**Kick-off: collaborative palletizing cell**

Small packing plants still stack cartons by hand, and people get hurt at the top layers. Our dealers want a cell that a plant can unload, dock to its line and run the same week. We need a six-axis collaborative arm on a lift with 600 mm of travel, with its controls, a gripper and a short roller conveyor, all as one product.

**The work**
- 20 kg payload at the gripper. Closed, flat-topped cartons, 400 x 300 to 500 x 350 mm and 150 to 300 mm high.
- Two pallets of 1200 x 1000 mm, one on each side, stacked to 2.0 m including the pallet.
- 8 cartons a minute, two shifts.
- Cartons arrive with their undersides 565 mm above the floor.

**The site**
- Indoor hall with cardboard dust and some splashing: IP54.
- 220 V single phase, 3 kW at most; air at 6 bar.
- Floor area without pallets: 3.5 x 1.3 m at most.
- 700 kg at most, moved by a forklift with forks 150 mm wide and 50 mm thick, set about 500 mm apart.
- People work beside it without a fence. Where the lift closes a gap, leave 25 mm for a finger (ISO 13854).
- Dealers fit their own grippers, so the arm must end in an ISO 9409-1-50-4-M6 flange.

**The business**
- 120 cells a year.
- Build cost of USD 15,000 or less, for a dealer's price near USD 30,000.
- We are robot builders with a sheet-metal and machine shop. No single mould or die may cost more than USD 15,000, and we have one welder and four fitters.

Dealers do the service, with ordinary hand tools. They must be able to change a joint's electronics without taking the arm down. Please come back with a layout, the main sizes, and an honest list of what is met, missed or still to be tested.

## Design

## How far the arm must reach

A pallet pushed against the strips on the deck's side and the crossbar has its far corner 627 mm along and 1400 mm across from the base axis. The centre of a 400 x 300 carton in that corner lies √(427² + 1250²) = 1321 mm out.

To pass a 300 mm carton over a 2.0 m stack with 50 mm to spare, the gripper's lips must rise to 2350 mm. The wrist is 311 mm higher, at 2661. With the lift up, the shoulder is at 1896. Links of 770 and 790 mm then reach √(1560² − 765²) = 1360 mm, which is enough. With the lift down, a 150 mm carton on a 144 mm pallet puts the wrist 691 mm below the shoulder, and √(1321² + 691²) = 1491 mm is still within the links' 1560.

The lift's speed matters less than it seems. With the lift fully up, the lowest, longest carton on the conveyor is 1081 mm out and 871 mm below the shoulder, or 1388 mm away. The arm can pick at any lift height, so the lift moves once a layer, and 100 mm/s will do.

## Choices that shape the cell

| Question | Option | At the brief's limits | Verdict |
|---|---|---|---|
| Lift | Carriage on a fixed mast beside the arm | The foot rises to 1682 mm, so the mast stands in the swing between the pallets | No |
| | Column rising out of the cabinet | Nothing stands above the arm's foot | Yes |
| Lift drive | Servo directly on a 10 mm lead | 2.39 x 0.83 x 2π / 0.01 = 1250 N against 1470 N of weight | No |
| | The same servo through a 2:1 belt | 2490 N | Yes |
| Joints | One size for all six | Two wrist joints, each some 13 kg heavier, add 26 x 9.81 x 1.56 = 398 N m at the shoulder | No |
| | Three sizes, two of each | Shoulder needs some 729 of its 760 N m with a tall carton, by masses still to be weighed | Yes |
| Grip | Side clamps | A jaw needs a gap between cartons | No |
| | Vacuum from above | Cartons can touch | Yes |

The 1470 N comes from an estimated 150 kg of column, arm and payload.

## Joints against their loads

The worst hold is arm and tool stretched out level. The payload is taken at the cups' lips; a 300 mm carton's centre lies 150 mm further out, which adds 29 N m and brings the wrist to 102. Totals include estimated link masses, still to be weighed.

| Axis | Payload alone | Total | Motor x ratio x 0.8 | Rated / peak |
|---|---|---|---|---|
| Shoulder | 20 x 9.81 x 1.871 = 367 N m | about 700 | 6 x 160 x 0.8 = 768 | 760 / 1000 |
| Elbow | 20 x 9.81 x 1.101 = 216 N m | about 330 | 3 x 120 x 0.8 = 288; the gear allows 281 | 281 / 459 |
| Wrist | 20 x 9.81 x 0.311 = 61 N m | about 73 | 0.8 x 100 x 0.8 = 64 | 64 / 107 |

The base turns about a plumb axis and uses the shoulder's size. Forearm roll uses the elbow's, and the flange the wrist's. Palletizing keeps the tool plumb, which takes the wrist's 73 N m off the elbow and leaves about 257.

Each joint is a strain-wave component set in a turned case with a crossed roller bearing. I estimate tilts of 1040, 410 and 90 N m, against 2400, 1150 and 200 that the bearings bear at rest. Bare component sets cost less than complete gear units, which serves the price.

The upper arm is a 101.6 x 4.76 mm tube. At its screw holes it sees some 700 N m / (0.9 x 33,500 mm³) = 23 MPa, or some 70 at the holes' edges with a threefold notch. 6061-T6 bears about 97 MPa in lasting alternating bending, so the tube is strong enough.

## The lift inside the cabinet

A 203 mm square column rides on two size 25 rails with four blocks, 164 mm apart in height. The rails take the arm's tilt of about 1040 N m, and the weight's lever of 205 mm from the column's axis to the screw's: 1040 + 1470 x 0.205 = 1340 N m. That puts 1340 / (2 x 0.164) = 4.1 kN on each block. The seats are milled after welding, because welding pulls them out of line.

A belt can break, so a second brake sits on the screw itself. It needs 1470 x 0.01 / 2π x 0.83 = 1.9 N m and gives 6.5.

## Gripper and conveyor

Two extruded blocks carry 48 bellows cups of 33 mm. They cover 249 x 313 mm, so all of them land on the smallest carton. In theory they hold 48 x 855 mm² x 0.06 MPa = 2.5 kN. I count on 700 N on cardboard, still to be tested, against 400 N for 20 kg at twice gravity.

Rollers at 119 mm pitch keep three under a 400 mm carton. A bracket ties the conveyor to the deck, and so fixes the pick point.

## Materials and processes at 120 a year

| Pieces | Material | Process | What it asks of the shape |
|---|---|---|---|
| Deck, mast, column | S235 | laser, saw, weld | milled seats and faces |
| Cabinet, doors | DC01, 1.9 mm | laser, bend, roll | 2 mm inside radii at the bends |
| Housings, foot | A356 | sand casting | 5 to 7 mm housing walls, stock on seats |
| Joint caps | ABS | injection moulding | 2.6 mm wall, draft of 0.6° outside and 1.1° inside |
| Gear and motor cases | 6061 | turning | bearing seat turned in one chucking with what it must run true to |
| Rotor shafts, output hubs | C45 | turning, seats finished | steps that fall away from a shoulder |
| Link tubes, collars | 6061 | saw, turning | round sockets, glued and screwed |
| Vacuum blocks | 6063 | extrusion | one section, cut to length |
| Conveyor frame | S235 | laser, bend, saw, weld | one rail serves both sides |

At 240 housings a year of each size, die-casting dies would break the tool limit. Sand patterns don't.

Bought: gear sets, frameless motors, brakes, encoders, bearings, linear guides, ball screw, servo, rollers, chains, cups, ejectors, switchgear and supplies.

## Leads and hoses

Power and data, 7 and 4 mm thick, run through 13 mm tubes in the joints' middles and twist there; slip rings would cost more. The two smallest joints have 8.5 mm tubes for leads of 4.5 and 3 mm. Air runs outside in a 26 mm conduit, which leaves a program less than the joints' own ranges. A drag chain feeds the moving column.

## Building and servicing

1. Weld and paint the deck; bolt on the mast, then fit rails, screw, column, servo and belt.
2. Fit the electrical plate, glue down the foam strip for the rear wall and lower the cabinet over both.
3. Build gears and motor cartridges on the bench, then the arm from its foot outward. Add the cable box and hang the doors.
4. Fit the gripper, dock the conveyor and calibrate.

Four screws free a joint's cap, and board, encoders and brake come out that way. A motor or gear needs the joint parted, with the arm beyond it in a sling. Brake and encoders need that sling too, and the lift screw a propped column. The lift screw leaves as one group through the far door. Both doors face the pallets, so a pallet must go first.

## Check against the brief

- **20 kg payload:** to be tested. At rest with the tool plumb, the estimates put every joint within its rated torque, but the elbow only just, at 257 of 281 N m; forearm and gripper must be weighed. With the tool level, elbow and wrist are over rated and under peak. The closed elbow motor may hold only about 215 N m for long, so stretched holds must be short; how short has to be worked out, and the heat tested.
- **600 mm lift:** missed. The buffers leave 600, but the end switches answer some 10 mm before each, so a program that keeps off them has about 580. Mast, rails and screw must grow by 20 mm, and may push roof and column up; the drag chain has no length to spare and must grow with them. How the longer screw holds the arm, and how far a higher arm may turn before it meets the conveyor's end stop, has to be worked out.
- **Cartons and 2.0 m stack on both pallets:** met for reach, 1360 mm against 1321, and still 1348 if the lift stops 20 mm lower. Room to be tested: the middle of the shoulder's cap reaches 370 mm from the base axis, but with the upper arm leaning its rounded corner reaches √(346² + 88²) + 18 = 375, just where a stack against the deck itself would begin. Strips welded to the deck's sides hold the pallets 25 mm further off, which leaves 25.
- **8 a minute, two shifts:** to be tested. A 100° swing takes at least 0.7 s, and longer when people are near. The whole cycle, 7.5 s at most, has to be worked out, and so has the life of gears and twisting leads.
- **Infeed at 565 mm:** met, 564 with levelling feet.
- **IP54:** missed at the roof's slot for the drag chain, which is only roofed over, and at the cooling slots of the conveyor's control box. A closed chain with a plugged upper end in a touching lip has to be worked out, and so has a sealed control box with its heat. A foam strip fills the 1.9 mm under the cabinet's rear wall; the side and front walls stand on the deck unsealed and need a bead of sealant. Joints, doors and panels are sealed; to be tested.
- **220 V, 3 kW:** to be tested. All at full power, the outputs would add up to 2000 + 750 + 120 + 120 = 2990 W before losses. The controller therefore holds the arm to 1250 W while the lift runs. That makes 2240 W at most and leaves 760 W for losses, which remain to be tested.
- **6 bar air:** not shown yet. The ejectors are made for 6 bar, but the pressure lost in regulator, valve and hoses has to be worked out.
- **Floor area:** met, 2.97 x 1.14 m with the barriers in, against 3.5 x 1.3.
- **700 kg:** met, about 631.
- **Forks:** met for size, with pockets 215 mm wide and 92 mm clear above the floor, 505 mm apart. Balance to be tested.
- **25 mm for fingers:** missed. Cable box and conduit wing stop 28 mm above the roof, but the foot comes within 14 mm of its edge and a bracket's screws within about 10. The last 25 mm therefore run at 10 mm/s, which can still crush; the column must be 25 mm longer, which has to be worked out together with the longer lift.
- **Work without a fence:** missed, and then to be tested. The force of a collision has to be measured at working speed. A carton 1.3 m out swings at some 3 m/s, so safety scanners must slow the arm near people to a speed this test sets. Their sockets lead only to the ordinary input module, so a safety controller must read them and watch that speed; which one, and where it gets a speed it can trust, has to be worked out. This controller, the longer lift and column, the closed chain and the sealed control box are not in the model below yet, and hold up its release.
- **Tool flange:** met for screws, pin, 31.5 mm recess and rim. The rim is turned to the standard's 63 mm, because a gripper that centres on it wouldn't fit over a wider one.
- **Board change with the arm up:** to be tested. The cap comes off with four screws, but the leads from the middle tube rise through the board, so their plugs must pass its bore of 19 mm, or 14 on the two smallest joints. Hex keys and a cutter for the cable ties do for the board; brake hubs and encoder rings are bonded on and take a puller.
- **120 a year and the tool limit:** sand casting and shared joint sizes serve both. The cap moulds are not costed and must be quoted before release. Whether one welder and four fitters suffice depends on their hours per cell, still to be worked out.
- **USD 15,000:** not costed. Three joint sizes, component gear sets, sand castings and a single rail shape serve it, but only a priced parts list can show it.
- **Running the same week:** to be tested, by timing unloading, docking and calibration at a first plant.

Other weak spots: the data lead at the last wrist joint bends too tightly, and needs a suppler cable or more room there. With the upper arm leaning far back, a conduit clip's corner, 131 mm from the shoulder's axis, passes the cable box, 136 mm below that axis, at only 5 mm. That can crush a finger, so the shoulder's range must end where 25 mm are left. That limit is not in the model yet, and the safety controller must watch it. The welded column still needs a milling fixture, and the cut edges of folded sheets need brushing by hand.

design.py (build123d, millimetres) builds the pieces and their assembly, and ends with product, the parts list, where each made piece names the folder of its shop programs. Its other words: bodies: what moves as one, the first standing still; joins: how the copies of a body hold; joints: a tree, each at 0 in the pose drawn; stops: copies that meet at the end of a range; couples: gears, screws, belts and cables; cables: drawn only; order: each copy with the way it comes from, and how far; show: about six seconds of the product at work; stands: false if it is held, hung or bolted down; mounted: what a wall, door or bench holds; yearly: how many are made in a year; spec: the ratings, loads, sizes and flows of such a product; drives: what moves each axis; tools: tool points with their payload. Part 1 of 6:

FILE: design.py
"""Collaborative palletizing cell: a six-axis 20 kg arm on a 600 mm lift, in its cabinet, with gripper and roller conveyor."""

import math
from collections import namedtuple
from contextlib import contextmanager
from functools import cache
from types import SimpleNamespace

from build123d import *


# ---------------------------------------------------------------- stock and screws
SHEET, SHEET_11 = 1.9, 3.04  # 14 and 11 gauge
PLATE_5, PLATE_6, PLATE_8, PLATE_10, PLATE_13, PLATE_16, PLATE_19 = 4.76, 6.35, 7.94, 9.53, 12.7, 15.88, 19.05
PITCH = {3: 0.5, 4: 0.7, 5: 0.8, 6: 1, 8: 1.25, 10: 1.5, 12: 1.75, 16: 2}
CLEAR = {3: 3.4, 4: 4.5, 5: 5.5, 6: 6.6, 8: 9, 10: 11, 12: 13.5, 16: 17.5}
HEAD = {3: 5.5, 4: 7, 5: 8.5, 6: 10, 8: 13, 10: 16, 12: 18, 16: 24}  # ISO 4762
KEY = {3: 2.5, 4: 3, 5: 4, 6: 5, 8: 6, 10: 8, 12: 10, 16: 14}
CLINCH = {4: 5.4, 5: 6.4}  # holes for self-clinching nuts
KEYS, KEY_L = {17: (5, 3, 2.3), 19: (6, 3.5, 2.8)}, 20  # DIN 6885 A by shaft: side, depth in the shaft and in the hub
SLIP, SNUG, GLUE = 0.04, 0.02, 0.06  # off the diameter: of a pilot, of a shaft in a hub, of a bonded seat
LINK_TUBE_PLAY = 0.36  # for the glue round tubes that are left as drawn
SEAT = 0.01  # on the diameter of a bearing's seat, k5
LEAD = 0.5  # lead-in chamfer
PIN_TRAVEL = 1  # of a dowel in its slot

# ---------------------------------------------------------------- deck
DECK_L, DECK_W, DECK_Z, SKIRT_Z = 1590, 750, 130, 20
DECK_UNDER = DECK_Z - PLATE_19
BAR_W, BAR_H, BAR_WALL, BAR_L = 152.4, 88.9, PLATE_10, 1120
BAR_X, BAR_Z = DECK_L - BAR_W / 2, DECK_UNDER - BAR_H / 2
POCKET_X, POCKET_W, POCKET_Z = (500, 1005), 215, 92
BARRIER_W, BARRIER_H, BARRIER_WALL, BARRIER_L = 127, 63.5, 3.175, 540  # slides out of the crossbar to place a pallet
BARRIER_OUT, BARRIER_SLOT, BARRIER_CAP_HOLES = 400, 9.525, 56
BARRIER_Z = DECK_UNDER - BAR_H + BAR_WALL + BARRIER_H / 2
BARRIER_CLAMPS, BARRIER_DOG = [(-30, 472), (-30, 531)], (30, 472)
BARRIER_LOCKS = [(x, side * y) for side in (-1, 1) for x, y in (*BARRIER_CLAMPS, BARRIER_DOG)]
DECK_HOLES = [(1555, side * 305) for side in (-1, 1)]
PAD = 80  # under the deck's corners
STRIP_L, STRIP_H, STRIP_T, STRIP_X = 120, 50, 25, (320, 1300)  # on the deck's sides; they hold the pallets clear of the shoulder's cap
ANCHOR_W, ANCHOR_LEG, ANCHOR_Y, ANCHOR_BOLT_Z, ANCHOR_BOLTS = 95, 85, 295, 55, 52
DOCK_W, DOCK_L, DOCK_LOW, DOCK_BOLT_Z, DOCK_BOLTS = 215, 85, 40, 70, 150

# ---------------------------------------------------------------- cabinet
CAB_X0, CAB_X1, CAB_W, CAB_Z = 30, 1200, 374, 1080
KNEE_X, SLOPE, CORNER_R = 315, 45, 50
CAB_SEAM = CAB_X0 + CORNER_R + 5  # where the front wall is welded to the sides
BEND_R = 2
FLOOR_FLANGE, FLOOR_Y, FLOOR_X = 24, 174, (102, 1178)  # clear of the doors' frames
SILL_FOAM = (10, 3)  # under the rear wall: width and free thickness
DOOR_W, DOOR_H, DOOR_RIM, DOOR_GAP, DOOR_Z = 480, 850, 13.8, 3, 605
DOOR_X, FAR_DOOR_X = 673, 813  # hinge edges
SERVICE, SERVICE_CUT, SERVICE_LAP, SERVICE_FOAM = (202, 485), (180, 610), 20, (3, 2)  # panel in the far wall; its gasket free and squeezed
SERVICE_SCREWS = [(x, z) for x in (-100, 100) for z in (-285, -95, 95, 285)] + [(0, -315), (0, 315)]
TRUNK, TRUNK_WALL, TRUNK_X, TRUNK_Z = (22.225, 38.1), 1.5, (440, 1010), (154, 1056)  # on the far wall, under and over its door
TRUNK_Y = (CAB_W - TRUNK[0]) / 2 - SHEET
HINGE_Z, HINGE_OUT = (-365, 0, 365), 6
HINGE_HOLES = [(13, -15), (13, 15)]
LOCK_X, LOCK_Z, PULL_X, PULL_CUT = 440, (-235, 235), 415, (28, 90)
VENT, VENT_CUT, SIDE_VENT, FRONT_VENT_Z = 148, 124, (520, 992), 225
ISOLATOR, ISOLATOR_CUT, ISOLATOR_SCREWS = (350, 992), 44, [(-26, -26), (26, 26)]
SCREEN, SCREEN_CUT, SCREEN_DOWN = (250, 318), (222, 290), 163
WINDOW, PANE_ROOM = (SCREEN[0] - 36, SCREEN[1] - 36), 1.5
SCREEN_FOAM = (1.5, 1.1)  # under the bezel, free and squeezed
SCREEN_SCREWS = [(x, y) for x in (-80, 80) for y in (-152, 152)]
BUTTON_HOLE, BUTTON_DOWN, BUTTON_Y = 22.3, 355, (114, 38, -38, -114)
LAMP_X, ROOF_BUTTON_X, LAMP_Y = 475, 387, 95
ROOF_CUT_X, ROOF_CUT_W = (745, 1122), 236
FINGER_GAP = 28  # from the roof up to the cable box and the conduit bracket's wing, with the lift down; ISO 13854
WIPER_T, WIPER_LAP, WIPER_LIP, WIPER_STUDS = 1.5, 30, 16, [(x, y) for x in (800, 950, 1100) for y in (-135, 135)]  # under the roof
AIR_UNIT, GLAND, REAR_PULL_Z, MAINS_SOCKET, DATA_SOCKET = (40, 620), (-140, 215), 850, (-17, 326), (-22, 772)  # y, z on the rear wall
SIGNAL_SOCKETS, SIGNAL_HOLE, DATA_CUT = [(41, 353), (97, 273), (48, 229)], 16.2, 24  # the conveyor's, and two for the site's scanner and pallet sensors
PANEL_Y, PANEL_X, PANEL_Z, PANEL_FOOT_X = -150, 120, 800, (160, 400)  # electrical plate
RAIL_DIN_Z, RAIL_DIN_X, RAIL_DIN_L = 720, 355, 450

# name: x, z, width, height, depth, on the electrical plate
DEVICES = {"Arm supply": (285, 235, 280, 127, 41), "Braking resistor": (262, 345, 215, 60, 30), "Mains filter": (440, 340, 80, 50, 40), "Cable duct": (355, 450, 430, 40, 40),
           "Robot controller": (245, 555, 200, 130, 60), "Valve block": (420, 540, 70, 80, 45), "Lift drive": (525, 565, 55, 160, 130)}
# name: places in x, width, height, depth, on the DIN rail
MODULES = {"Contactor": ((170, 218), 45, 80, 85), "Control supply": ((266,), 40, 120, 110), "Safety relay": ((305,), 23, 100, 110), "Breaker": ((355,), 36, 85, 70),
           "Conveyor breaker": ((384,), 18, 85, 70), "Arm breaker": ((413,), 36, 85, 70), "Stop line breaker": ((442,), 18, 85, 70),
           "Input output module": ((480,), 50, 100, 70), "Terminal row": ((540,), 62, 52, 45)}

# ---------------------------------------------------------------- lift
STROKE, AXIS_X = 600, 865
COLUMN, ARM_Z = 203.2, 1082
COLUMN_Z = DECK_Z + PLATE_16 + 20
CARRIAGE_W, CARRIAGE_H, CARRIAGE_T = 316, 254, PLATE_13
CARRIAGE_X = AXIS_X - COLUMN / 2 - CARRIAGE_T  # the blocks' seats
CARRIAGE_FACE, FACED = CARRIAGE_X + CARRIAGE_T - PLATE_16, 18  # the plate between those seats; arm plate and nut bracket as milled after welding
GUIDE_Y, GUIDE_H, GUIDE_L, GUIDE_Z = 130, 40, 875, 148  # size 25 profile rail
GUIDE_HOLES = [17.5 + 60 * k for k in range(15)]
RAIL_W, RAIL_PAD, RAIL_PAD_T = 23, (38.1, 12.7), 10
RUNNER_W, BLOCK_Z, BLOCK_HOLES = 48, (46, 210), 35
POST_W, POST_T, POST_TOP = 101.6, 50.8, 1040
POST_X = CARRIAGE_X - GUIDE_H - RAIL_PAD_T - POST_W / 2
MAST_X, MAST_W = (455, 790), 320
MAST_BOLTS = [(x, side * y) for x, y in ((480, 120), (570, 120), (745, 60)) for side in (-1, 1)]
BUFFER_H, BUFFER_Y = 20, 140
SCREW_X, SCREW_LEAD, BELT_CENTRES = 660, 10, 141.2
SERVO_X = SCREW_X - BELT_CENTRES
SERVO_PLATE, SERVO_SLOTS, TENSION = (90, 150), [(x, y) for x in (-25, 25) for y in (-60, 60)], 8  # belt and chain are tightened in slots with this travel
SHELF_Z, TOP_SHELF_Z, SHELF_X1, NUT_Z, PULLEY_Z = 205, 972, 730, 348, 176
PULLEY_TEETH, BELT_PITCH = (24, 48), 5
SWITCH_Z, SWITCH_X = (178, 410, 1012), (662, 684)
FOOT_W, FOOT_R, FOOT_T, FOOT_H, FOOT_BOLTS, FOOT_PINS, FOOT_CABLE_Z = 208, 10, 24, 108, 166, (84, 58), 37
BOX_L, BOX_W, BOX_H, BOX_Z = 145, 150, 52, CAB_Z + FINGER_GAP
BOX_X = AXIS_X + FOOT_W / 2
TAB_Z, TAB_SCREW_Z = 4, 13  # lower edge and screws of the tabs by which box and bracket hang on the foot's flange, over the wiper's free lip
BOX_SCREWS, BOX_CHAIN_X = [(y, ARM_Z + TAB_SCREW_Z - BOX_Z) for y in (-20, 18, 56)], (82, 117)
PLUG_AT, PLUG_L, PLUG_D = (45, 30), 48, 23  # the arm's plug, x and z in the box
DRAG_LINK, DRAG_LINKS, DRAG_OUT, DRAG_IN, DRAG_R, DRAG_Y = 46, 16, (50, 35), (38, 25), 75, -46
TIE_X = (-72, -17)
CHAIN_X, CHAIN_STAND_Y, CHAIN_STAND_H = BOX_X + sum(BOX_CHAIN_X) / 2, 150, 520


# ---------------------------------------------------------------- joints
def joint_size(**sizes):
    """One size of joint. z runs from the output face to the cap, +y toward the side port. The inside is."""
    s = SimpleNamespace(**sizes)
    s.body = s.neck + 4
    s.hub_top = s.seal + s.cross.width  # top of the output bearing
    s.floor = s.hub_top + HUB_WASHER  # underside of the flexspline
    s.spline_z = s.floor + s.cup_h  # underside of the circular spline
    s.gear_h = s.spline_z + s.spline_h
    s.case_z = s.gear_h + s.case_t  # underside of the housing's web
    s.web_z = s.case_z + s.web_t
    s.front_z = s.gear_h + 3  # front bearing, which floats on its wave spring
    s.stator_z = s.front_z + s.front.width + s.turns + 1
    s.plate_z = s.stator_z + s.stack + s.turns + 4  # rim of the motor case
    s.pilot_z = s.plate_z - 3
    s.rear_z = s.stator_z + s.stack + s.rear_up  # rear bearing, which locates the rotor both ways
    s.brake_z = s.rear_z + s.bearing.width
    s.carrier_z = s.brake_z + s.brake_sunk  # where the board's carrier stands
    s.hub_z = s.brake_z + s.brake_h + 6  # top of the brake's hub
    s.reader_z = s.hub_z + 4
    s.ring_z = s.reader_z + BOARD_T + ENCODER_GAP  # output encoder ring, on the wire tube's shoulder
    s.lid_z = s.reader_z + 6  # underside of the carrier's lid
    s.board_z = s.lid_z + LID_T + BOARD_GAP
    s.tie_z = s.board_z + BOARD_T + s.tie_h
    s.hub_h = s.hub // 4 + 1
    s.shaft_z = s.spline_z - 1 - s.hub_h
    s.nose = s.bearing.bore - 2
    s.bolts = ring(s.bolt_circle, 8, 22.5)
    s.pin_at = [(0, s.bolt_circle / 2)]
    s.pin_slot = s.pin_l / 2 + 1  # depth of the slot that takes the dowel's free half
    s.seal_bolts = ring(s.seal_circle, 8)
    places, spare = ring(s.web_circle, 16), (3, 4, 5, 12)  # the port's cables, the cap's bosses and the motor's leads take four places
    s.web_bolts = [p for k, p in enumerate(places) if k not in spare]
    s.cased = s.spline < s.gear  # the circular spline lies in the gear case; else on it, with the web's screws through it
    s.gear_top = s.gear_h if s.cased else s.spline_z
    s.spline_bolts = ring(s.spline_circle, 12) if s.cased else [places[k] for k in spare]
    s.plate_bolts = ring((s.case + s.stator) / 2, 4, -15)
    s.brake_bolts = ring(s.brake_circle, 3, 90)
    s.posts = ring(s.post_circle, 4, 45)
    across, along = math.sin(math.radians(22.5)), math.cos(math.radians(22.5))
    s.cap_high = [(side * s.cap_circle / 2 * across, s.cap_circle / 2 * along) for side in (-1, 1)]
    s.cap_low = [(side * s.cap_corner[0], -s.cap_corner[1]) for side in (-1, 1)]
    return s


def ring(circle, count, start=0):
    return [(circle / 2 * math.cos(a), circle / 2 * math.sin(a)) for a in (math.radians(start + 360 * k / count) for k in range(count))]


Bearing = namedtuple("Bearing", "name bore outside width shoulder")
B6005, B6804, B6805 = Bearing("6005", 25, 47, 12, 31), Bearing("6804", 20, 32, 7, 23.5), Bearing("6805", 25, 37, 7, 28)
B6800, B6802 = Bearing("6800", 10, 19, 5, 12), Bearing("6802", 15, 24, 5, 17)
# Crossed roller rings. They bear 2400, 1150 and 200 N m of tilt at rest; the arm puts 1040, 410 and 90 on them at most.
RB9016, RB7013, RA5008 = Bearing("RB9016", 90, 130, 16, 100), Bearing("RB7013", 70, 100, 13, 78), Bearing("RA5008", 50, 66, 8, 55)
HUB_WASHER, ENCODER_GAP, LID_T, BOARD_GAP, SHAFT_SEAL, TUBE_SEAL = 3, 0.8, 6, 4, 4, 3
Board = namedtuple("Board", "d flat bore pegs")  # a disc, cut flat toward the port; pegs: holes for the motor socket
BIG_BOARD, SMALL_BOARD, BOARD_HOLE = Board(118, 48, 19, [(-10.87, -49.5), (10.87, -49.5)]), Board(78, 30, 14, []), {3: 3.2, 4: 4.3}
BOARD_T, SEAM_GAP, GASKET = 1.6, 1, 0.8
GASKET_FREE = 1.2  # the foam bead, squeezed by a third
CAP_WALL, CAP_DRAFT = 2.6, (0.6, 1.1)  # degrees outside and inside
CAP_ROOT = 1.4  # radius in the caps' inside corners
BIG_PARTS = dict(
    family="Big", turns=6, front=B6805, shaft_seal=32, bearing=B6005, rear_up=3, hub=36, tube=17, tube_bore=13, steady=B6802,
    brake=72, brake_h=24, brake_sunk=6, brake_circle=64, brake_bolt=3, post=4, post_circle=86, carrier=96, carrier_bore=77, window=40,
    gap_pad=(36, 24), tie_h=17, board=BIG_BOARD, collar_t=12, lead=8, notch=(14, 12))
LARGE = joint_size(
    name="Large", neck=170, back=100, corner=62, step=30, axis=106, port=110, wall=7, top=254, edge=18, pad=6,
    seam=((-55, 148), (66, 197)), cap_circle=158.5, cap_corner=(71.5, 65), cap_screw=4,
    gear=155, spline=155, spline_h=19, spline_circle=140, spline_bolt=6, cup=114, cup_h=38, boss_t=5, boss_bore=36, waist=120,  # component set, size 45
    cross=RB9016, seal=8, seal_d=120, seal_circle=141, seal_bolt=5, pilot=40, way=26, bolt=10, bolt_circle=74, port_t=18, pin=6, pin_l=16,
    web_bolt=8, web_circle=140, case=124, case_t=8, web_t=8, stator=112, rotor=75, stack=44, **BIG_PARTS)
MEDIUM = joint_size(
    name="Medium", neck=136, back=78, corner=52, step=24, axis=98, port=92, wall=6, top=232, edge=15, pad=0,
    seam=((-40, 138), (49, 172)), cap_circle=124.5, cap_corner=(55.5, 49.5), cap_screw=4,
    gear=126, spline=110, spline_h=14, spline_circle=100, spline_bolt=5, cup=80, cup_h=28, boss_t=4, boss_bore=26, waist=86,  # component set, size 32
    cross=RB7013, seal=8, seal_d=92, seal_circle=113, seal_bolt=5, pilot=36, way=26, bolt=8, bolt_circle=54, port_t=14, pin=5, pin_l=16,
    web_bolt=5, web_circle=118, case=96, case_t=7, web_t=8, stator=84, rotor=52, stack=34, **BIG_PARTS)
SMALL = joint_size(
    name="Small", neck=90, back=53, corner=32, step=13, axis=64, port=70, wall=5, top=158, edge=10, pad=0,
    seam=((-27, 96), (30, 114)), cap_circle=79, cap_corner=(36.5, 34.5), cap_screw=3,
    gear=82, spline=70, spline_h=7.5, spline_circle=62, spline_bolt=3, cup=52, cup_h=21.5, boss_t=3, boss_bore=16, waist=56,  # component set, size 20
    cross=RA5008, seal=6, seal_d=62, seal_circle=74, seal_bolt=3, pilot=22, way=16, bolt=5, bolt_circle=32, port_t=10, pin=3, pin_l=10,
    web_bolt=3, web_circle=76, case=68, case_t=5, web_t=5, stator=56, rotor=42, stack=19,
    family="Small", turns=2.5, front=B6804, shaft_seal=26, bearing=B6804, rear_up=5, hub=27, tube=12, tube_bore=8.5, steady=B6800,
    brake=46, brake_h=14, brake_sunk=4, brake_circle=38, brake_bolt=3, post=3, post_circle=56, carrier=64, carrier_bore=49.5, window=26,
    gap_pad=(24, 13), tie_h=11, board=SMALL_BOARD, collar_t=12, lead=5, notch=(9, 6))

# ---------------------------------------------------------------- links and pose
UPPER_ARM, FOREARM = 770, 790
UPPER_TUBE, FORE_TUBE, LINK_WALL, SLEEVE = 101.6, 82.55, 4.76, 7
SOCKET, SOCKET_GAP, RIM_SCREWS, RIM_SCREW = 34, 0.5, 8, 4
SHOULDER_COLLAR, ELBOW_COLLAR, ROLL_COLLAR, WRIST_COLLAR = 74, 66, 66, 74
UPPER_SPAN = UPPER_ARM - LARGE.port - MEDIUM.port
FORE_SPAN = FOREARM - MEDIUM.axis - SMALL.port
UPPER_TUBE_L = UPPER_SPAN - SHOULDER_COLLAR - ELBOW_COLLAR + 2 * SOCKET
FORE_TUBE_L = FORE_SPAN - ROLL_COLLAR - WRIST_COLLAR + 2 * SOCKET
SWING, LEAN, RAISE, ROLL, TIP, TWIST = 3, 0, 1, 5, 4, 21  # J1 to J6, from upper arm upright, forearm level and tool down
CONDUIT, CONDUIT_OFF, BAND_W = 26, 38, 22

# ---------------------------------------------------------------- gripper
FLANGE_D, FLANGE_H, ISO_CIRCLE, ISO_RECESS, ISO_RIM = 86, 26, 50, 31.5, 63  # ISO 9409-1-50-4-M6
STEM_H, STEM_D, STEM_TOP, STEM_FOOT, STEM_T, STEM_CIRCLE = 124, 36, 66, 84, 10, 68
BRIDGE, BRIDGE_SCREWS = (200, 110), [(x, y) for x in (-20, 20) for y in (-40, 40)]
BLOCK_W, BLOCK_H, BLOCK_L, BLOCK_X = 120, 43, 320, 68
BLOCK_SKIN, CUP_LAND, SCREW_LAND = 2.2, 6.5, 12  # the webs are as thick as the skin
BLOCK_PORTS = [(x, z) for x in (-54, 54) for z in (-15, 15)]
CUP_PITCH, CUP_D, CUP_H, NIPPLE_H, G18, G18_PITCH = 40, 33, 36, 12, 9.728, 0.907  # ISO 228 G1/8
CUPS = [(CUP_PITCH * i, CUP_PITCH * (k - 3.5)) for i in (-1, 0, 1) for k in range(8)]
PLUG_X, END_GASKET, END_SQUEEZED = (-19, 19), 1.5, 1.2
EJECTOR_Y, EJECTOR_SCREWS, EJECTOR_EAR, RING_GROOVE = 108, [(-20, -38), (20, 38)], 4, 1.6

# ---------------------------------------------------------------- conveyor
BED_X0, BED_X1, BED_W, BED_Z, BED_H, BED_FLANGE, BED_R = 1598, 2885, 560, 534, 112, 45, 3
ROLLER_D, ROLLERS, ROLLER_X = 60, 10, 1768
CHAIN_PITCH, CHAIN_ROLLER, CHAIN_W, SPROCKET_TEETH = 9.525, 6.35, 13.5, 19  # ISO 606 06B
ROLLER_PITCH, SPROCKET_D = 12.5 * CHAIN_PITCH, CHAIN_PITCH / math.sin(math.pi / SPROCKET_TEETH) - CHAIN_ROLLER  # at the roots
ROLLERS_X = [ROLLER_X + ROLLER_PITCH * k for k in range(ROLLERS)]
CHAIN_Y, CHAIN_SLOT, AXLE_L = (206, 226), 24, 553  # the slot passes a connecting link; the axles go in with 0.9 of play, which their screws take up
LEG, LEG_WALL, LEG_X, LEG_Y, LEG_Z, BRACE_Z = 38.1, 2, (1800, 2665), 260, 58, 105
BED_UNDER, BED_TOP = BED_Z - BED_H / 2, BED_Z + BED_H / 2
BEARER_X, MOTOR_PLATE_Y, GEARMOTOR_Z = 2160, 186, 381
GEARMOTOR_X = ROLLER_X + 1.5 * ROLLER_PITCH
FLANGE_HOLES_X, FLANGE_HOLES_Y = (1885, 2110, 2400, 2700), 255
STOP_L, STOP_Z, STOP_FACE_Z, STOP_SCREW_Y, STOP_SCREW_Z = 95, 638, 560, 262, (-34, 34)
GUARD_Y, GUARD_X0, GUARD_NOTCH = 188, 1693, ROLLER_D + 3
SENSOR_X, SENSOR_Y, SENSOR_LEAD_X = 1665, (-96, -156), 1625
DRIVE_GUARD_W, DRIVE_GUARD_H, DRIVE_GUARD_SCREWS = 170, 140, [(x, z) for x in (-100, 100) for z in (0, 70)]


# ================================================================ features that many pieces share
LOW = (Align.CENTER, Align.CENTER, Align.MIN)


def section(points, plane=Plane.XZ):
    """A closed outline through (u, v) or (u, v, corner radius)."""
    with BuildSketch() as sketch:
        Polygon(*[p[:2] for p in points], align=None)
        for p in points:
            if len(p) > 2:
                fillet(sketch.vertices().sort_by_distance(p[:2])[0], p[2])
    face = sketch.face()
    return plane * (face if face.normal_at().Z > 0 else -face)


def turned(points):
    """A full turn of (radius, z) about Z."""
    revolve(section(points), Axis.Z)


def bent_strip(points, t, r, plane):
    """The section of a bent sheet: points are the corners of one face, the metal lies to their left, r is the inside radius."""
    p = [Vector(*q) for q in points]
    left = [(b - a).normalized().rotate(Axis.Z, 90) for a, b in zip(p, p[1:])]
    this, other = [points[0]], [tuple(p[0] + left[0] * t)[:2]]
    for corner, a, b in zip(p[1:], left, left[1:]):
        inside = a.cross(b).Z > 0
        this.append((corner.X, corner.Y, r + t if inside else r))
        other.append((*tuple(corner + (a + b) * (t / (1 + a.dot(b))))[:2], r if inside else r + t))
    return section([*this, points[-1], tuple(p[-1] + left[-1] * t)[:2], *other[::-1]], plane)


def flange(start, end, out, up, t, leg, r=BEND_R):
    """A flange bent up from a sheet's edge. start and end lie on the outer face where the bend begins; leg is its outside height."""
    start, end, out, up = (Vector(v) for v in (start, end, out, up))
    plane = Plane(start, x_dir=out, z_dir=out.cross(up))
    extrude(bent_strip([(-1, 0), (r + t, 0), (r + t, leg)], t, r, plane), (end - start).length, dir=end - start)


def block(x, y, z, mode=Mode.ADD):
    """A box between two values on each axis."""
    with Locations((sum(x) / 2, sum(y) / 2, sum(z) / 2)):
        Box(abs(x[1] - x[0]), abs(y[1] - y[0]), abs(z[1] - z[0]), mode=mode)


def rounds(points, d, z0, z1, plane=Plane.XY, mode=Mode.ADD):
    """Cylinders at points of a plane, from z0 to z1 along its normal."""
    with Locations(*[plane.location * Pos(u, v, min(z0, z1)) for u, v in points]):
        Cylinder(d / 2, abs(z1 - z0), align=LOW, mode=mode)


def holes(points, d, z0, z1, plane=Plane.XY):
    rounds(points, d, z0, z1, plane, Mode.SUBTRACT)


def blind_taps(points, d, z0, z1, plane=Plane.XY):
    """Threads from z0 to z1, drilled three pitches deeper."""
    holes(points, d, z0, z1, plane)
    holes(points, d - PITCH[d], z0, z1 + math.copysign(3 * PITCH[d], z1 - z0), plane)


def dowel_slot(points, d, z0, z1):
    """Beside a spigot, which centres, a dowel only clocks: its slot runs along the radius, in y."""
    with BuildSketch() as sketch:
        with Locations(*points):
            SlotCenterToCenter(PIN_TRAVEL, d + SNUG, rotation=90)
    extrude(Pos(0, 0, min(z0, z1)) * sketch.sketch, abs(z1 - z0), mode=Mode.SUBTRACT)


def slab(width, length, radius, z0, z1, at=(0, 0), plane=Plane.XY, mode=Mode.ADD):
    """A rectangle with round corners, from z0 to z1."""
    corners = [(at[0] + i * width / 2, at[1] + k * length / 2, radius) for i, k in ((-1, -1), (1, -1), (1, 1), (-1, 1))]
    extrude(section(corners, plane.offset(min(z0, z1))), abs(z1 - z0), mode=mode)


def box_tube(width, height, wall, length):
    """Hollow section along Z from 0, outer corners twice the wall."""
    slab(width, height, 2 * wall, 0, length)
    slab(width - 2 * wall, height - 2 * wall, wall, 0, length, mode=Mode.SUBTRACT)


def sleeve(inside, outside, z0, z1):
    turned([(inside / 2, z0), (outside / 2, z0), (outside / 2, z1), (inside / 2, z1)])


def square(side, at=(0, 0)):
    return [(at[0] + i * side / 2, at[1] + k * side / 2) for i in (-1, 1) for k in (-1, 1)]


CENTRE = [(0, 0)]
UP, DOWN = (0, 0, 1), (0, 0, -1)
ALONG_Y = Plane.XZ  # u = x, v = z; its normal is -y
ALONG_X = Plane.YZ  # u = y, v = z; its normal is +x


def hexagon(flats, z0, z1):
    return Solid.extrude(section(ring(flats / math.cos(math.radians(30)), 6), Plane.XY.offset(z0)), (0, 0, z1 - z0))


# ================================================================ standard parts
def make_screw(kind, d, length):
    """ISO 4762 cap, ISO 7380 button, ISO 10642 countersunk and ISO 4026 set screws; the shank points to -z."""
    r = d / 2
    head = {"Screw": [(r, 0), (HEAD[d] / 2, 0), (HEAD[d] / 2, 0.9 * d), (HEAD[d] / 2 - 0.1 * d, d), (0, d)],
            "Button screw": [(r, 0), (0.9 * d, 0), (0.9 * d, 0.1 * d), (0.7 * d, 0.38 * d), (0.4 * d, 0.55 * d), (0, 0.55 * d)],
            "Flush screw": [(r, -0.62 * d), (1.12 * d, 0), (0, 0)],
            "Set screw": [(r, 0), (0, 0)]}[kind]
    top = head[-1][1]
    with BuildPart() as screw:
        turned([(0, -length), (0.38 * d, -length), (r, 0.12 * d - length), *head])
        add(hexagon(KEY[d] if kind == "Screw" else d / 2 if kind == "Set screw" else KEY[d] * 0.8, top - 0.45 * d, top), mode=Mode.SUBTRACT)
    return screw.part


def make_nut(d, flats, height):
    with BuildPart() as nut:
        add(hexagon(flats, 0, height))
        holes(CENTRE, d, 0, height)
    return nut.part


def make_clinch_nut(d):
    """Its body stands on z = 0 and its shank lies in the sheet."""
    with BuildPart() as nut:
        rounds(CENTRE, {4: 7.9, 5: 8.7}[d], 0, 2)
        rounds(CENTRE, CLINCH[d], -0.9, 0)
        holes(CENTRE, d, -0.9, 2)
    return nut.part


def make_weld_stud():
    """M6 x 12 on a weld flange."""
    with BuildPart() as stud:
        turned([(0, 0), (6.5, 0), (6.5, 0.8), (3, 0.8), (3, 11.4), (2.4, 12), (0, 12)])
    return stud.part


def make_pin(d, length):
    with BuildPart() as pin:
        turned([(0, 0), (d / 2 - 0.3, 0), (d / 2, 0.8), (d / 2, length - 0.8), (d / 2 - 0.3, length), (0, length)])
    return pin.part


def key_outline(d, x, z):
    """A key's shape about the height z, on the plane at x."""
    with BuildSketch(ALONG_X.offset(x)) as sketch:
        with Locations((0, z)):
            SlotOverall(KEY_L, KEYS[d][0], rotation=90)
    return sketch.sketch


def make_key(d):
    """As it lies in a shaft of that diameter, toward +x."""
    side, depth, _ = KEYS[d]
    with BuildPart() as key:
        extrude(key_outline(d, d / 2 - depth, 0), side)
    return key.part


def key_top(d):
    return d / 2 - KEYS[d][1] + KEYS[d][0]


def shaft_keyway(d, z):
    extrude(key_outline(d, d / 2 - KEYS[d][1], z), d, mode=Mode.SUBTRACT)


def hub_keyway(bore, height):
    side, _, depth = KEYS[bore]
    block((0, bore / 2 + depth), (-side / 2, side / 2), (0, height), Mode.SUBTRACT)


# ================================================================ arm
def port_plane(s):
    """The face of a housing's side port, its normal outward."""
    return Plane((0, s.port, s.axis), x_dir=(1, 0, 0), z_dir=(0, 1, 0))


def body_outline(s, inset=0, z=0):
    """A housing's section: round toward the port, squarish with a crowned back away from it."""
    r, back = s.body / 2 - inset, s.back - inset
    crown = 2.5 * s.body - inset
    flank = back - crown + math.sqrt(crown**2 - r**2)
    with BuildSketch() as sketch:
        with BuildLine():
            ThreePointArc((r, 0), (0, r), (-r, 0))
            Line((-r, 0), (-r, -flank))
            ThreePointArc((-r, -flank), (0, -back), (r, -flank))
            Line((r, -flank), (r, 0))
        make_face()
        fillet(sketch.vertices().group_by(Axis.Y)[0], s.corner - inset)
    return Plane.XY.offset(z) * sketch.face()


def seam_height(s, y):
    (y0, low), (y1, high) = s.seam
    return low + (high - low) * min(max((y - y0) / (y1 - y0), 0), 1)


def over_seam(s, lift, to):
    """All between the cap's seam, raised by lift, and the height to."""
    (y0, low), (y1, high) = s.seam
    outline = section([(-s.body, low + lift), (y0, low + lift), (y1, high + lift), (s.body, high + lift), (s.body, to), (-s.body, to)], ALONG_X.offset(-s.body))
    return Solid.extrude(outline, (2 * s.body, 0, 0))


@cache
def housing_skin(s_name, z0, z1, port_stock=0):
    """Neck, body and side port as one solid, from z0 to z1."""
    s = SIZES[s_name]
    with BuildPart() as skin:
        extrude(body_outline(s), z1)
        rise = 0.6 * (s.body - s.neck / 2)
        revolve(section([(0, 0), (s.neck / 2, 0), (s.neck / 2, s.step - 3), (s.body, s.step - 3 + rise / 2), (s.body, z1), (0, z1)]), Axis.Z, mode=Mode.INTERSECT)
        rounds(CENTRE, s.neck, -s.port, port_stock, port_plane(s))
        if z0 > 0:
            holes(CENTRE, s.body, 0, z0)
        else:
            rounds(CENTRE, s.neck, z0, 0)
    return skin.part


@cache
def housing_room(s_name, z0, z1, stock=0):
    """The hollow of a housing, with stock on the gear's seat and the web."""
    s = SIZES[s_name]
    seat, web = s.gear / 2 - stock, s.case / 2 + 1 - stock
    inner = s.body / 2 - s.wall
    flare = s.web_z + s.web_bolt + 4
    with BuildPart() as room:
        extrude(body_outline(s, s.wall, s.web_z + stock), z1 - s.web_z - stock)
        revolve(section([(0, 0), (inner - 0.5, 0), (inner - 0.5, flare), (s.body, flare + s.neck / 2), (s.body, z1), (0, z1)]), Axis.Z, mode=Mode.INTERSECT)
        with BuildPart(mode=Mode.PRIVATE) as branch:
            rounds(CENTRE, s.neck - 2 * s.wall - 4, -s.port, -s.port_t, port_plane(s))
            holes(CENTRE, s.body, 0, s.web_z + 2)  # low, for the cables' way to the port
        add(branch.part)
        turned([(0, z0), (seat, z0), (seat, s.case_z - stock), (web, s.case_z - stock), (web, flare), (0, flare)])
        wide, deep = s.notch  # the motor's leads, bent up along its case, pass the web here
        slab(wide, 2 * deep, 3, s.case_z - stock, s.web_z + stock, at=(0, -s.case / 2))
        for points, side in ((s.cap_high, 1), (s.cap_low, -1)):  # bosses of the cap's screws
            foot = seam_height(s, side * s.body) - 5 * s.cap_screw
            holes(points, 3 * s.cap_screw + 1, foot, seam_height(s, side * s.body) + stock)
    return room.part


def coupling_holes(s, plane):
    """Where a gear's output or a collar is bolted on: pilot bore, eight threads and a dowel hole."""
    holes(CENTRE, s.pilot, 0, -5, plane)
    add(Solid.make_cone(s.pilot / 2, s.pilot / 2 + LEAD, LEAD, plane.offset(-LEAD)), mode=Mode.SUBTRACT)
    holes(CENTRE, s.way, 0, -s.port_t - 1, plane)
    holes(s.bolts, s.bolt, 0, -s.port_t - 0.5, plane)
    holes(s.pin_at, s.pin, 0, -s.port_t - 0.5, plane)


def make_housing(s):
    top = s.seam[1][1] + 10
    with BuildPart() as housing:
        add(housing_skin(s.name, SEAM_GAP, top))
        add(housing_room(s.name, 0, top), mode=Mode.SUBTRACT)
        add(over_seam(s, 0, top), mode=Mode.SUBTRACT)
        revolve(section([(0, 0), (s.gear / 2 + 2, 0), (0, s.gear / 2 + 2)]), Axis.Z, mode=Mode.SUBTRACT)  # lead-in for the gear
        holes(s.web_bolts, CLEAR[s.web_bolt], s.case_z, s.web_z)
        coupling_holes(s, port_plane(s))
        for x, y in s.cap_high + s.cap_low:
            blind_taps([(x, y)], s.cap_screw, seam_height(s, y), seam_height(s, y) - 2.5 * s.cap_screw - 1)
    return housing.part


def cap_skin(s, inset):
    """Full size at the low side of the seam, and drafted from there up."""
    low = s.seam[0][1]
    lean = (s.top - inset - low) * math.tan(math.radians(CAP_DRAFT[inset > 0]))
    with BuildPart() as skin:
        loft([body_outline(s, inset, low), body_outline(s, inset + lean, s.top - inset)], ruled=True)
        fillet(skin.edges().group_by(Axis.Z)[-1], s.edge - inset)
        if s.pad:  # raised field on the large caps
            w, h, r = 0.28 * s.body - 0.6 * inset, 0.3 * s.body - 0.6 * inset, s.edge - 0.6 * inset
            field = section([(i * w, k * h - 4, r) for i, k in ((-1, -1), (1, -1), (1, 1), (-1, 1))], Plane.XY.offset(s.top - inset))
            extrude(field, s.pad, taper=30)
            hollow, full = CAP_ROOT, CAP_ROOT + CAP_WALL
            foot = skin.faces().filter_by(Plane.XY).sort_by(Axis.Z)[-2].inner_wires()[0]
            fillet(foot.edges(), full if inset else hollow)
            fillet(skin.edges().group_by(Axis.Z)[-1], hollow if inset else full)
    return skin.part


def screw_wells(s):
    """The wells in which the cap's screws sit, drafted from their seats."""
    wells = []
    for x, y in s.cap_high + s.cap_low:
        r, seat = (HEAD[s.cap_screw] + 1) / 2, seam_height(s, y) + 2 * s.cap_screw - 1
        height = s.top + 1 - seat
        wells.append(Solid.make_cone(r, r + height * math.tan(math.radians(CAP_DRAFT[0])), height, Plane((x, y, seat))))
    return wells


def cap_room(s):
    """The bosses round the wells run into the wall with a radius."""
    low, skin, bosses = s.seam[0][1], cap_skin(s, CAP_WALL), []
    for x, y in s.cap_high + s.cap_low:
        r = HEAD[s.cap_screw] / 2 + 2.3 - (seam_height(s, y) - low) * math.tan(math.radians(CAP_DRAFT[1]))
        out = Vector(x, y) if y > 0 else Vector(x - math.copysign(s.body / 2 - s.corner, x), y + s.back - s.corner)
        with BuildSketch(Plane((x, y, low), x_dir=out, z_dir=UP)) as foot:
            SlotCenterPoint((s.wall + 2, 0), (0, 0), 2 * r)
        bosses.append(extrude(foot.sketch, s.top - low, taper=-CAP_DRAFT[1], mode=Mode.PRIVATE))
    with BuildPart() as room:
        add(skin)
        add(bosses, mode=Mode.SUBTRACT)
        roots = new_edges(skin, *bosses, combined=room.part)
        fillet([edge for edge in roots if edge.center().Z > low + 1], CAP_ROOT)
    return room.part


def make_cap(s):
    """Four sunk screws pull it onto its gasket, until the pads under them meet the housing."""
    with BuildPart() as cap:
        add(cap_skin(s, 0))
        add([cap_room(s), over_seam(s, GASKET, -1), *screw_wells(s)], mode=Mode.SUBTRACT)
        for x, y in s.cap_high + s.cap_low:
            rounds([(x, y)], CLEAR[s.cap_screw] + 3, seam_height(s, y), seam_height(s, y) + GASKET)
        holes(s.cap_high + s.cap_low, CLEAR[s.cap_screw], 0, s.top)
    return cap.part


def make_cap_gasket(s):
    with BuildPart() as gasket:
        extrude(body_outline(s, 0.3), s.top)
        with BuildPart(mode=Mode.PRIVATE) as window:
            extrude(body_outline(s, s.wall - 0.5), s.top)
            holes(s.cap_high + s.cap_low, 3 * s.cap_screw, 0, s.top)
        add(window.part, mode=Mode.SUBTRACT)
        add([over_seam(s, 0, -1), over_seam(s, GASKET_FREE, s.top + 1)], mode=Mode.SUBTRACT)
        holes(s.cap_high + s.cap_low, CLEAR[s.cap_screw] + 3.2, 0, s.top)
    return gasket.part


def collar_outline(s, tube, height, spigot):
    """Half section of a collar: a cone from the joint's diameter to the sleeve, and the socket for the tube."""
    base, outer, socket = s.neck / 2 - 1, tube / 2 + SLEEVE, (tube + LINK_TUBE_PLAY) / 2
    inner, floor = tube / 2 - LINK_WALL + 1, s.collar_t if spigot else s.port_t
    middle = [(s.way / 2, floor), (s.way / 2, -3), (s.pilot / 2 - SLIP / 2 - LEAD, -3), (s.pilot / 2 - SLIP / 2, LEAD - 3), (s.pilot / 2 - SLIP / 2, 0)]
    if not spigot:
        middle = [(s.way / 2, floor), (s.way / 2, 5), (s.pilot / 2, 5), (s.pilot / 2, LEAD), (s.pilot / 2 + LEAD, 0)]
    return [*middle, (base - LEAD, 0), (base, LEAD), (base, 5), (outer, height - SOCKET - 2), (outer, height - 2), (outer - 2, height),
            (socket + 1, height), (socket, height - 1), (socket, height - SOCKET - SOCKET_GAP), (inner, height - SOCKET - SOCKET_GAP), (inner, floor)]


def rim_planes(d, z):
    """Where the flush screws sit round a sleeve of diameter d, normals outward."""
    return [Plane((x, y, z), x_dir=(0, 0, 1), z_dir=(x, y, 0)) for x, y in ring(d, RIM_SCREWS, 22.5)]


RIM_SINK = 0.4  # the heads lie this far under the sleeve's crown


def make_collar(s, tube, height, spigot=True):
    """With a spigot it is bolted onto a port; without, a gear's output is bolted onto it."""
    with BuildPart() as collar:
        turned(collar_outline(s, tube, height, spigot))
        holes(s.bolts, CLEAR[s.bolt] if spigot else s.bolt, 0, s.port_t + 2)
        if spigot:
            dowel_slot(s.pin_at, s.pin, 0, s.pin_slot)
        else:
            holes(s.pin_at, s.pin, 0, s.port_t + 2)
        for plane in rim_planes(tube + 2 * SLEEVE, height - SOCKET / 2):
            with Locations(plane):
                CounterSinkHole(CLEAR[RIM_SCREW] / 2, 1.12 * RIM_SCREW + RIM_SINK, SLEEVE + 1, 90)
    return collar.part


def make_link_tube(d, length):
    with BuildPart() as tube:
        sleeve(d - 2 * LINK_WALL, d, 0, length)
        for plane in rim_planes(d, SOCKET / 2) + rim_planes(d, length - SOCKET / 2):
            holes(CENTRE, RIM_SCREW, 1, -LINK_WALL - 1, plane)
    return tube.part


FOOT_PIN_AT = [(-FOOT_PINS[0], FOOT_PINS[1]), (FOOT_PINS[0], -FOOT_PINS[1])]
FOOT_COLUMN = [(0, 0), (LARGE.neck / 2 + 4, 0), (LARGE.neck / 2 + 4, FOOT_T), (LARGE.neck / 2 + 1.6, FOOT_T + 5), (LARGE.neck / 2, FOOT_H), (0, FOOT_H)]


def foot_room(stock=0):
    under = FOOT_H - LARGE.port_t
    return [(0, -stock), (77 + stock / 30, -stock), (74, under, 8), (0, under)]


def make_foot():
    with BuildPart() as foot:
        slab(FOOT_W, FOOT_W, FOOT_R, 0, FOOT_T)
        turned(FOOT_COLUMN)
        revolve(section(foot_room()), Axis.Z, mode=Mode.SUBTRACT)
        coupling_holes(LARGE, Plane.XY.offset(FOOT_H))
        holes(square(FOOT_BOLTS), CLEAR[12], 0, FOOT_T)
        holes(FOOT_PIN_AT, 8, 0, FOOT_T)
        holes([(0, FOOT_CABLE_Z)], 18, 60, FOOT_W / 2, ALONG_X)
        blind_taps([(y, z + BOX_Z - ARM_Z) for y, z in BOX_SCREWS], 6, FOOT_W / 2, FOOT_W / 2 - 12, ALONG_X)
        blind_taps([(x, TAB_SCREW_Z) for x in TIE_X], 6, FOOT_W / 2, FOOT_W / 2 - 12, ALONG_Y)
    return foot.part


def make_foot_grommet():
    """Pushed in from the cable box: it lines the box's hole, seals power and data into the foot, and grips them"""
    with BuildPart() as grommet:
        turned([(0, SHEET_11 + 2), (12, SHEET_11 + 2), (12, SHEET_11), (10, SHEET_11), (10, -26), (8, -30), (0, -30)])
        holes([(-3.5, 0)], 7, -30, SHEET_11 + 2)
        holes([(3.5, 0)], 4, -30, SHEET_11 + 2)
    return grommet.part


def make_bore_plug():
    """Shuts the last wire tube against dust and water"""
    r = SMALL.way / 2
    with BuildPart() as plug:
        turned([(0, 0), (r + 2, 0), (r + 2, 0.8), *[p for z in (2, 5) for p in ((r - 0.3, z - 1.2), (r + 0.8, z), (r + 0.8, z + 1))], (r - 0.5, 8), (0, 8)])
    return plug.part


def tool_flange_outline():
    r, s = FLANGE_D / 2, SMALL
    return [(s.way / 2, -5), (s.pilot / 2, -5), (s.pilot / 2, -LEAD), (s.pilot / 2 + LEAD, 0), (r - LEAD, 0), (r, -LEAD), (r, LEAD + 8 - FLANGE_H), (r - LEAD, 8 - FLANGE_H), (ISO_RIM / 2, 8 - FLANGE_H),
            (ISO_RIM / 2, LEAD - FLANGE_H), (ISO_RIM / 2 - LEAD, -FLANGE_H), (ISO_RECESS / 2 + LEAD, -FLANGE_H), (ISO_RECESS / 2, LEAD - FLANGE_H), (ISO_RECESS / 2, 5 - FLANGE_H), (s.way / 2, 5 - FLANGE_H)]


ISO_BOLTS, ISO_PIN = ring(ISO_CIRCLE, 4, 45), [(0, -ISO_CIRCLE / 2)]


def make_tool_flange():
    with BuildPart() as flange_:
        turned(tool_flange_outline())
        blind_taps(SMALL.bolts, SMALL.bolt, 0, -12)
        holes(SMALL.pin_at, SMALL.pin, 0, -8)
        blind_taps(ISO_BOLTS, 6, -FLANGE_H, 14 - FLANGE_H)  # ISO 9409-1-50-4-M6
        holes(ISO_PIN, 6, -FLANGE_H, 9 - FLANGE_H)
    return flange_.part


SIZES = {s.name: s for s in (LARGE, MEDIUM, SMALL)}


# ================================================================ inside a joint
def output_hub_outline(s):
    pilot, land, seat, spigot = (s.pilot - SLIP) / 2, s.cross.shoulder / 2, (s.cross.bore + SEAT) / 2, (s.boss_bore - SLIP) / 2
    lip, socket, top = s.tube_bore / 2, (s.tube + SLIP) / 2, s.floor + s.boss_t - 0.5
    return [(lip, -2), (lip + 1, -3), (pilot - LEAD, -3), (pilot, LEAD - 3), (pilot, 0), (land - LEAD, 0), (land, LEAD), (land, s.seal), (seat, s.seal), (seat, s.hub_top - LEAD), (seat - LEAD, s.hub_top),
            (spigot, s.hub_top), (spigot, top - LEAD), (spigot - LEAD, top), (socket + LEAD, top), (socket, top - LEAD), (socket, 1), (lip, 1)]


def make_output_hub(s):
    """The joint's output: it runs in the crossed roller bearing and the lip seal, and centres flexspline and wire tube."""
    with BuildPart() as hub:
        turned(output_hub_outline(s))
        holes(s.bolts, CLEAR[s.bolt], 0, s.hub_top)
        holes(s.pin_at, s.pin, 0, s.hub_top)
        dowel_slot(s.pin_at, s.pin, 0, s.pin_slot)
    return hub.part


def make_hub_washer(s, stock=0):
    """Under the flexspline; the output's screws clamp the bearing's inner ring with it."""
    with BuildPart() as washer:
        sleeve(s.boss_bore + 0.3, s.cross.shoulder, -stock, HUB_WASHER + stock)
        holes(s.bolts, CLEAR[s.bolt], -stock, HUB_WASHER + stock)
        holes(s.pin_at, s.pin + 0.5, -stock, HUB_WASHER + stock)
    return washer.part


def gear_case_outline(s):
    r, seat, waist, spline, top = (s.gear - SLIP) / 2, s.cross.outside / 2, s.waist / 2, s.spline / 2, s.gear_top
    mouth = [(spline + LEAD, top), (spline, top - LEAD), (spline, s.spline_z), (waist, s.spline_z)] if s.cased else [(waist + LEAD, top), (waist, top - LEAD)]
    return [(seat + LEAD, s.seal), (r - LEAD, s.seal), (r, s.seal + LEAD), (r, top - LEAD), (r - LEAD, top), *mouth, (waist, s.hub_top), (seat, s.hub_top), (seat, s.seal + LEAD)]


def make_gear_case(s):
    """Holds the output bearing's outer ring and the circular spline in line."""
    with BuildPart() as case:
        turned(gear_case_outline(s))
        blind_taps(s.seal_bolts, s.seal_bolt, s.seal, s.seal + 2 * s.seal_bolt + 1)
        blind_taps(s.spline_bolts, s.spline_bolt, s.spline_z, s.spline_z - 2.5 * s.spline_bolt)
        blind_taps(s.web_bolts, s.web_bolt, s.gear_top, s.gear_top - 2 * s.web_bolt - 2)
    return case.part


def seal_ring_outline(s):
    r, bore = s.gear / 2 - 0.2, s.seal_d / 2
    return [(bore + LEAD, SEAM_GAP), (r, SEAM_GAP), (r, s.seal - LEAD), (r - LEAD, s.seal), (bore, s.seal), (bore, SEAM_GAP + LEAD)]


def seal_screw_planes(s):
    return [Plane((x, y, SEAM_GAP), x_dir=(1, 0, 0), z_dir=DOWN) for x, y in s.seal_bolts]


def make_seal_ring(s):
    """Clamps the output bearing's outer ring and carries the lip seal."""
    with BuildPart() as clamp:
        turned(seal_ring_outline(s))
        with Locations(*seal_screw_planes(s)):
            CounterSinkHole(CLEAR[s.seal_bolt] / 2, 1.12 * s.seal_bolt, s.seal, 90)
    return clamp.part


def make_circular_spline(s):
    r, teeth, pilot = (s.spline - SLIP) / 2, s.cup / 2 + 0.1, (s.waist - SLIP) / 2
    under = [(teeth, s.spline_z)] if s.cased else [(teeth, s.spline_z - 3), (pilot - LEAD, s.spline_z - 3), (pilot, s.spline_z - 3 + LEAD), (pilot, s.spline_z)]
    with BuildPart() as gear:
        turned([*under, (r - LEAD, s.spline_z), (r, s.spline_z + LEAD), (r, s.gear_h - LEAD), (r - LEAD, s.gear_h), (teeth, s.gear_h)])
        holes(s.spline_bolts, CLEAR[s.spline_bolt], s.spline_z, s.gear_h)
        if not s.cased:
            holes(s.web_bolts, CLEAR[s.web_bolt], s.spline_z, s.gear_h)
    return gear.part


def make_flexspline(s):
    """The flexible cup, with the wide boss of the hollow-shaft type."""
    bore, boss, cup, top = s.boss_bore / 2, (s.bolt_circle + HEAD[s.bolt]) / 2 + 1, s.cup / 2, s.floor + s.boss_t
    with BuildPart() as gear:
        turned([(bore, s.floor), (boss, s.floor), (boss, top - 0.8), (cup, top - 0.8), (cup, s.gear_h - 2), (cup - 0.8, s.gear_h - 2), (cup - 0.8, top), (bore, top)])
        holes(s.bolts, CLEAR[s.bolt], s.floor, top)
        dowel_slot(s.pin_at, s.pin, s.floor, top)
    return gear.part

def set_screw_plane(z, radius):
    return Plane((radius, 0, z), x_dir=(0, 0, 1), z_dir=(1, 0, 0))


def make_wave_generator(s):
    """Its hub reaches past the rotor shaft's end, and takes the wire tube's seal there."""
    end = s.shaft_z - TUBE_SEAL - 0.5
    with BuildPart() as cam:
        turned([(s.nose / 2, end), (s.hub / 2, end), (s.hub / 2, s.shaft_z + s.hub_h), (s.cup / 2 - 0.9, s.shaft_z + s.hub_h), (s.cup / 2 - 0.9, s.gear_h - 3),
                (s.nose / 2 + LEAD, s.gear_h - 3), (s.nose / 2, s.gear_h - 3 - LEAD)])
        holes(CENTRE, s.post, 0, s.hub, set_screw_plane(s.shaft_z + s.hub_h / 2, 0))
    return cam.part


def make_lip_seal(shaft, bore, width):
    """Stands on z = 0, open to +z. Rim and lip are drawn free, each a fifth of its thickness into its face."""
    t = width / 4
    lip, rim = shaft / 2 - t / 5, bore / 2 + t / 5
    with BuildPart() as seal:
        turned([(lip, 0), (rim, 0), (rim, width), (rim - t, width), (rim - t, t), (lip + 1.5 * t, t), (lip + t, width - 0.5), (lip, width - 0.5)])
    return seal.part


def wire_tube_outline(s, stock=0):
    """Ground to one size for hub and seal, and stepped down for encoder ring and bearing."""
    bore, r, end, top = s.tube_bore / 2, s.tube / 2 + stock, (s.steady.bore - SNUG) / 2 + stock, s.board_z + 1
    return [(bore, 1), (r, 1), (r, s.ring_z), (end, s.ring_z), (end, top - 0.4), (end - 0.4, top), (bore, top)]


def make_wire_tube(s):
    """Brings the output's angle back to the encoder, and shields the cables from the rotor."""
    with BuildPart() as tube:
        turned(wire_tube_outline(s))
    return tube.part


def make_tube_cap(s):
    """Pushed over the wire tube's end, which lies on z = 0: the cables slide on its round rim."""
    bore, end = s.tube_bore / 2, (s.steady.bore - SNUG - 0.08) / 2  # tight
    with BuildPart() as cap:
        turned([(end, -3), (end + 1, -3), (end + 1, 2, 0.4), (bore, 2, 1.2), (bore, 0), (end, 0)])
    return cap.part


def motor_case_outline(s):
    b, r, seal = s.front, (s.gear - SLIP) / 2, s.shaft_seal / 2
    wall, spring = s.front_z + b.width, s.front_z - 1.5
    nose = spring - SHAFT_SEAL
    return [(seal + LEAD, nose), (seal + 3, nose), (seal + 3, s.gear_h), (r - LEAD, s.gear_h), (r, s.gear_h + LEAD), (r, s.case_z - LEAD), (r - LEAD, s.case_z), (s.case / 2, s.case_z), (s.case / 2, s.plate_z - LEAD),
            (s.case / 2 - LEAD, s.plate_z), (s.stator / 2 + LEAD, s.plate_z), (s.stator / 2, s.plate_z - LEAD), (s.stator / 2, s.stator_z), (s.stator / 2 - 2, s.stator_z), (s.stator / 2 - 2, wall),
            (b.outside / 2 + LEAD, wall), (b.outside / 2, wall - LEAD), (b.outside / 2, spring), (seal, spring), (seal, nose + LEAD)]


def lead_plane(s):
    """Where the motor's leads leave its case, in line with the notch in the housing's web."""
    return Plane((0, -s.case / 2, s.pilot_z - s.lead / 2), x_dir=(0, 0, 1), z_dir=(0, -1, 0))


def make_motor_case(s):
    with BuildPart() as case:
        turned(motor_case_outline(s))
        holes(s.web_bolts, CLEAR[s.web_bolt], s.gear_h, s.case_z)
        holes(s.spline_bolts, HEAD[s.spline_bolt] + 1, s.gear_h, s.gear_h + s.spline_bolt + 0.5)  # over the heads of the circular spline's screws
        blind_taps(s.plate_bolts, 3, s.plate_z, s.plate_z - 8)
        holes(CENTRE, s.lead, 1, (s.stator - s.case) / 2 - 1, lead_plane(s))
    return case.part


def make_lead_bush(s):
    """Keeps the motor's leads off the edge of their hole"""
    r = s.lead / 2
    with BuildPart() as bush:
        turned([(r - 0.65, 0), (r - 0.05, 0), (r - 0.05, -4), (r - 0.3, -4.5), (r - 0.65, -4.5)])
    return bush.part


def bearing_plate_outline(s):
    """The rear bearing's outer ring is clamped between the lip and the brake, which stands in the recess."""
    b, pilot, recess, spigot = s.bearing, (s.stator - SLIP) / 2, s.brake / 2 + 0.3, (s.carrier_bore - SLIP) / 2
    seat, lip, under, top = b.outside / 2, b.outside / 2 - b.width / 4, s.rear_z - 1.5, s.carrier_z + 2
    boss = [(seat + 3, under), (seat + 3, s.pilot_z)] if under < s.pilot_z else []
    return [(lip, under), *boss, (pilot - LEAD, s.pilot_z), (pilot, s.pilot_z + LEAD), (pilot, s.plate_z), (s.case / 2, s.plate_z), (s.case / 2, s.carrier_z - LEAD), (s.case / 2 - LEAD, s.carrier_z),
            (spigot, s.carrier_z), (spigot, top - LEAD), (spigot - LEAD, top), (recess, top), (recess, s.brake_z), (seat + LEAD, s.brake_z), (seat, s.brake_z - LEAD), (seat, s.rear_z), (lip, s.rear_z)]


def make_bearing_plate(s):
    with BuildPart() as plate:
        turned(bearing_plate_outline(s))
        holes(s.plate_bolts, CLEAR[3], s.pilot_z, s.carrier_z)
        holes(s.brake_bolts, s.brake_bolt, s.pilot_z, s.brake_z)
        blind_taps(s.posts, s.post, s.carrier_z, s.carrier_z - 1.5 * s.post - 1)
    return plate.part
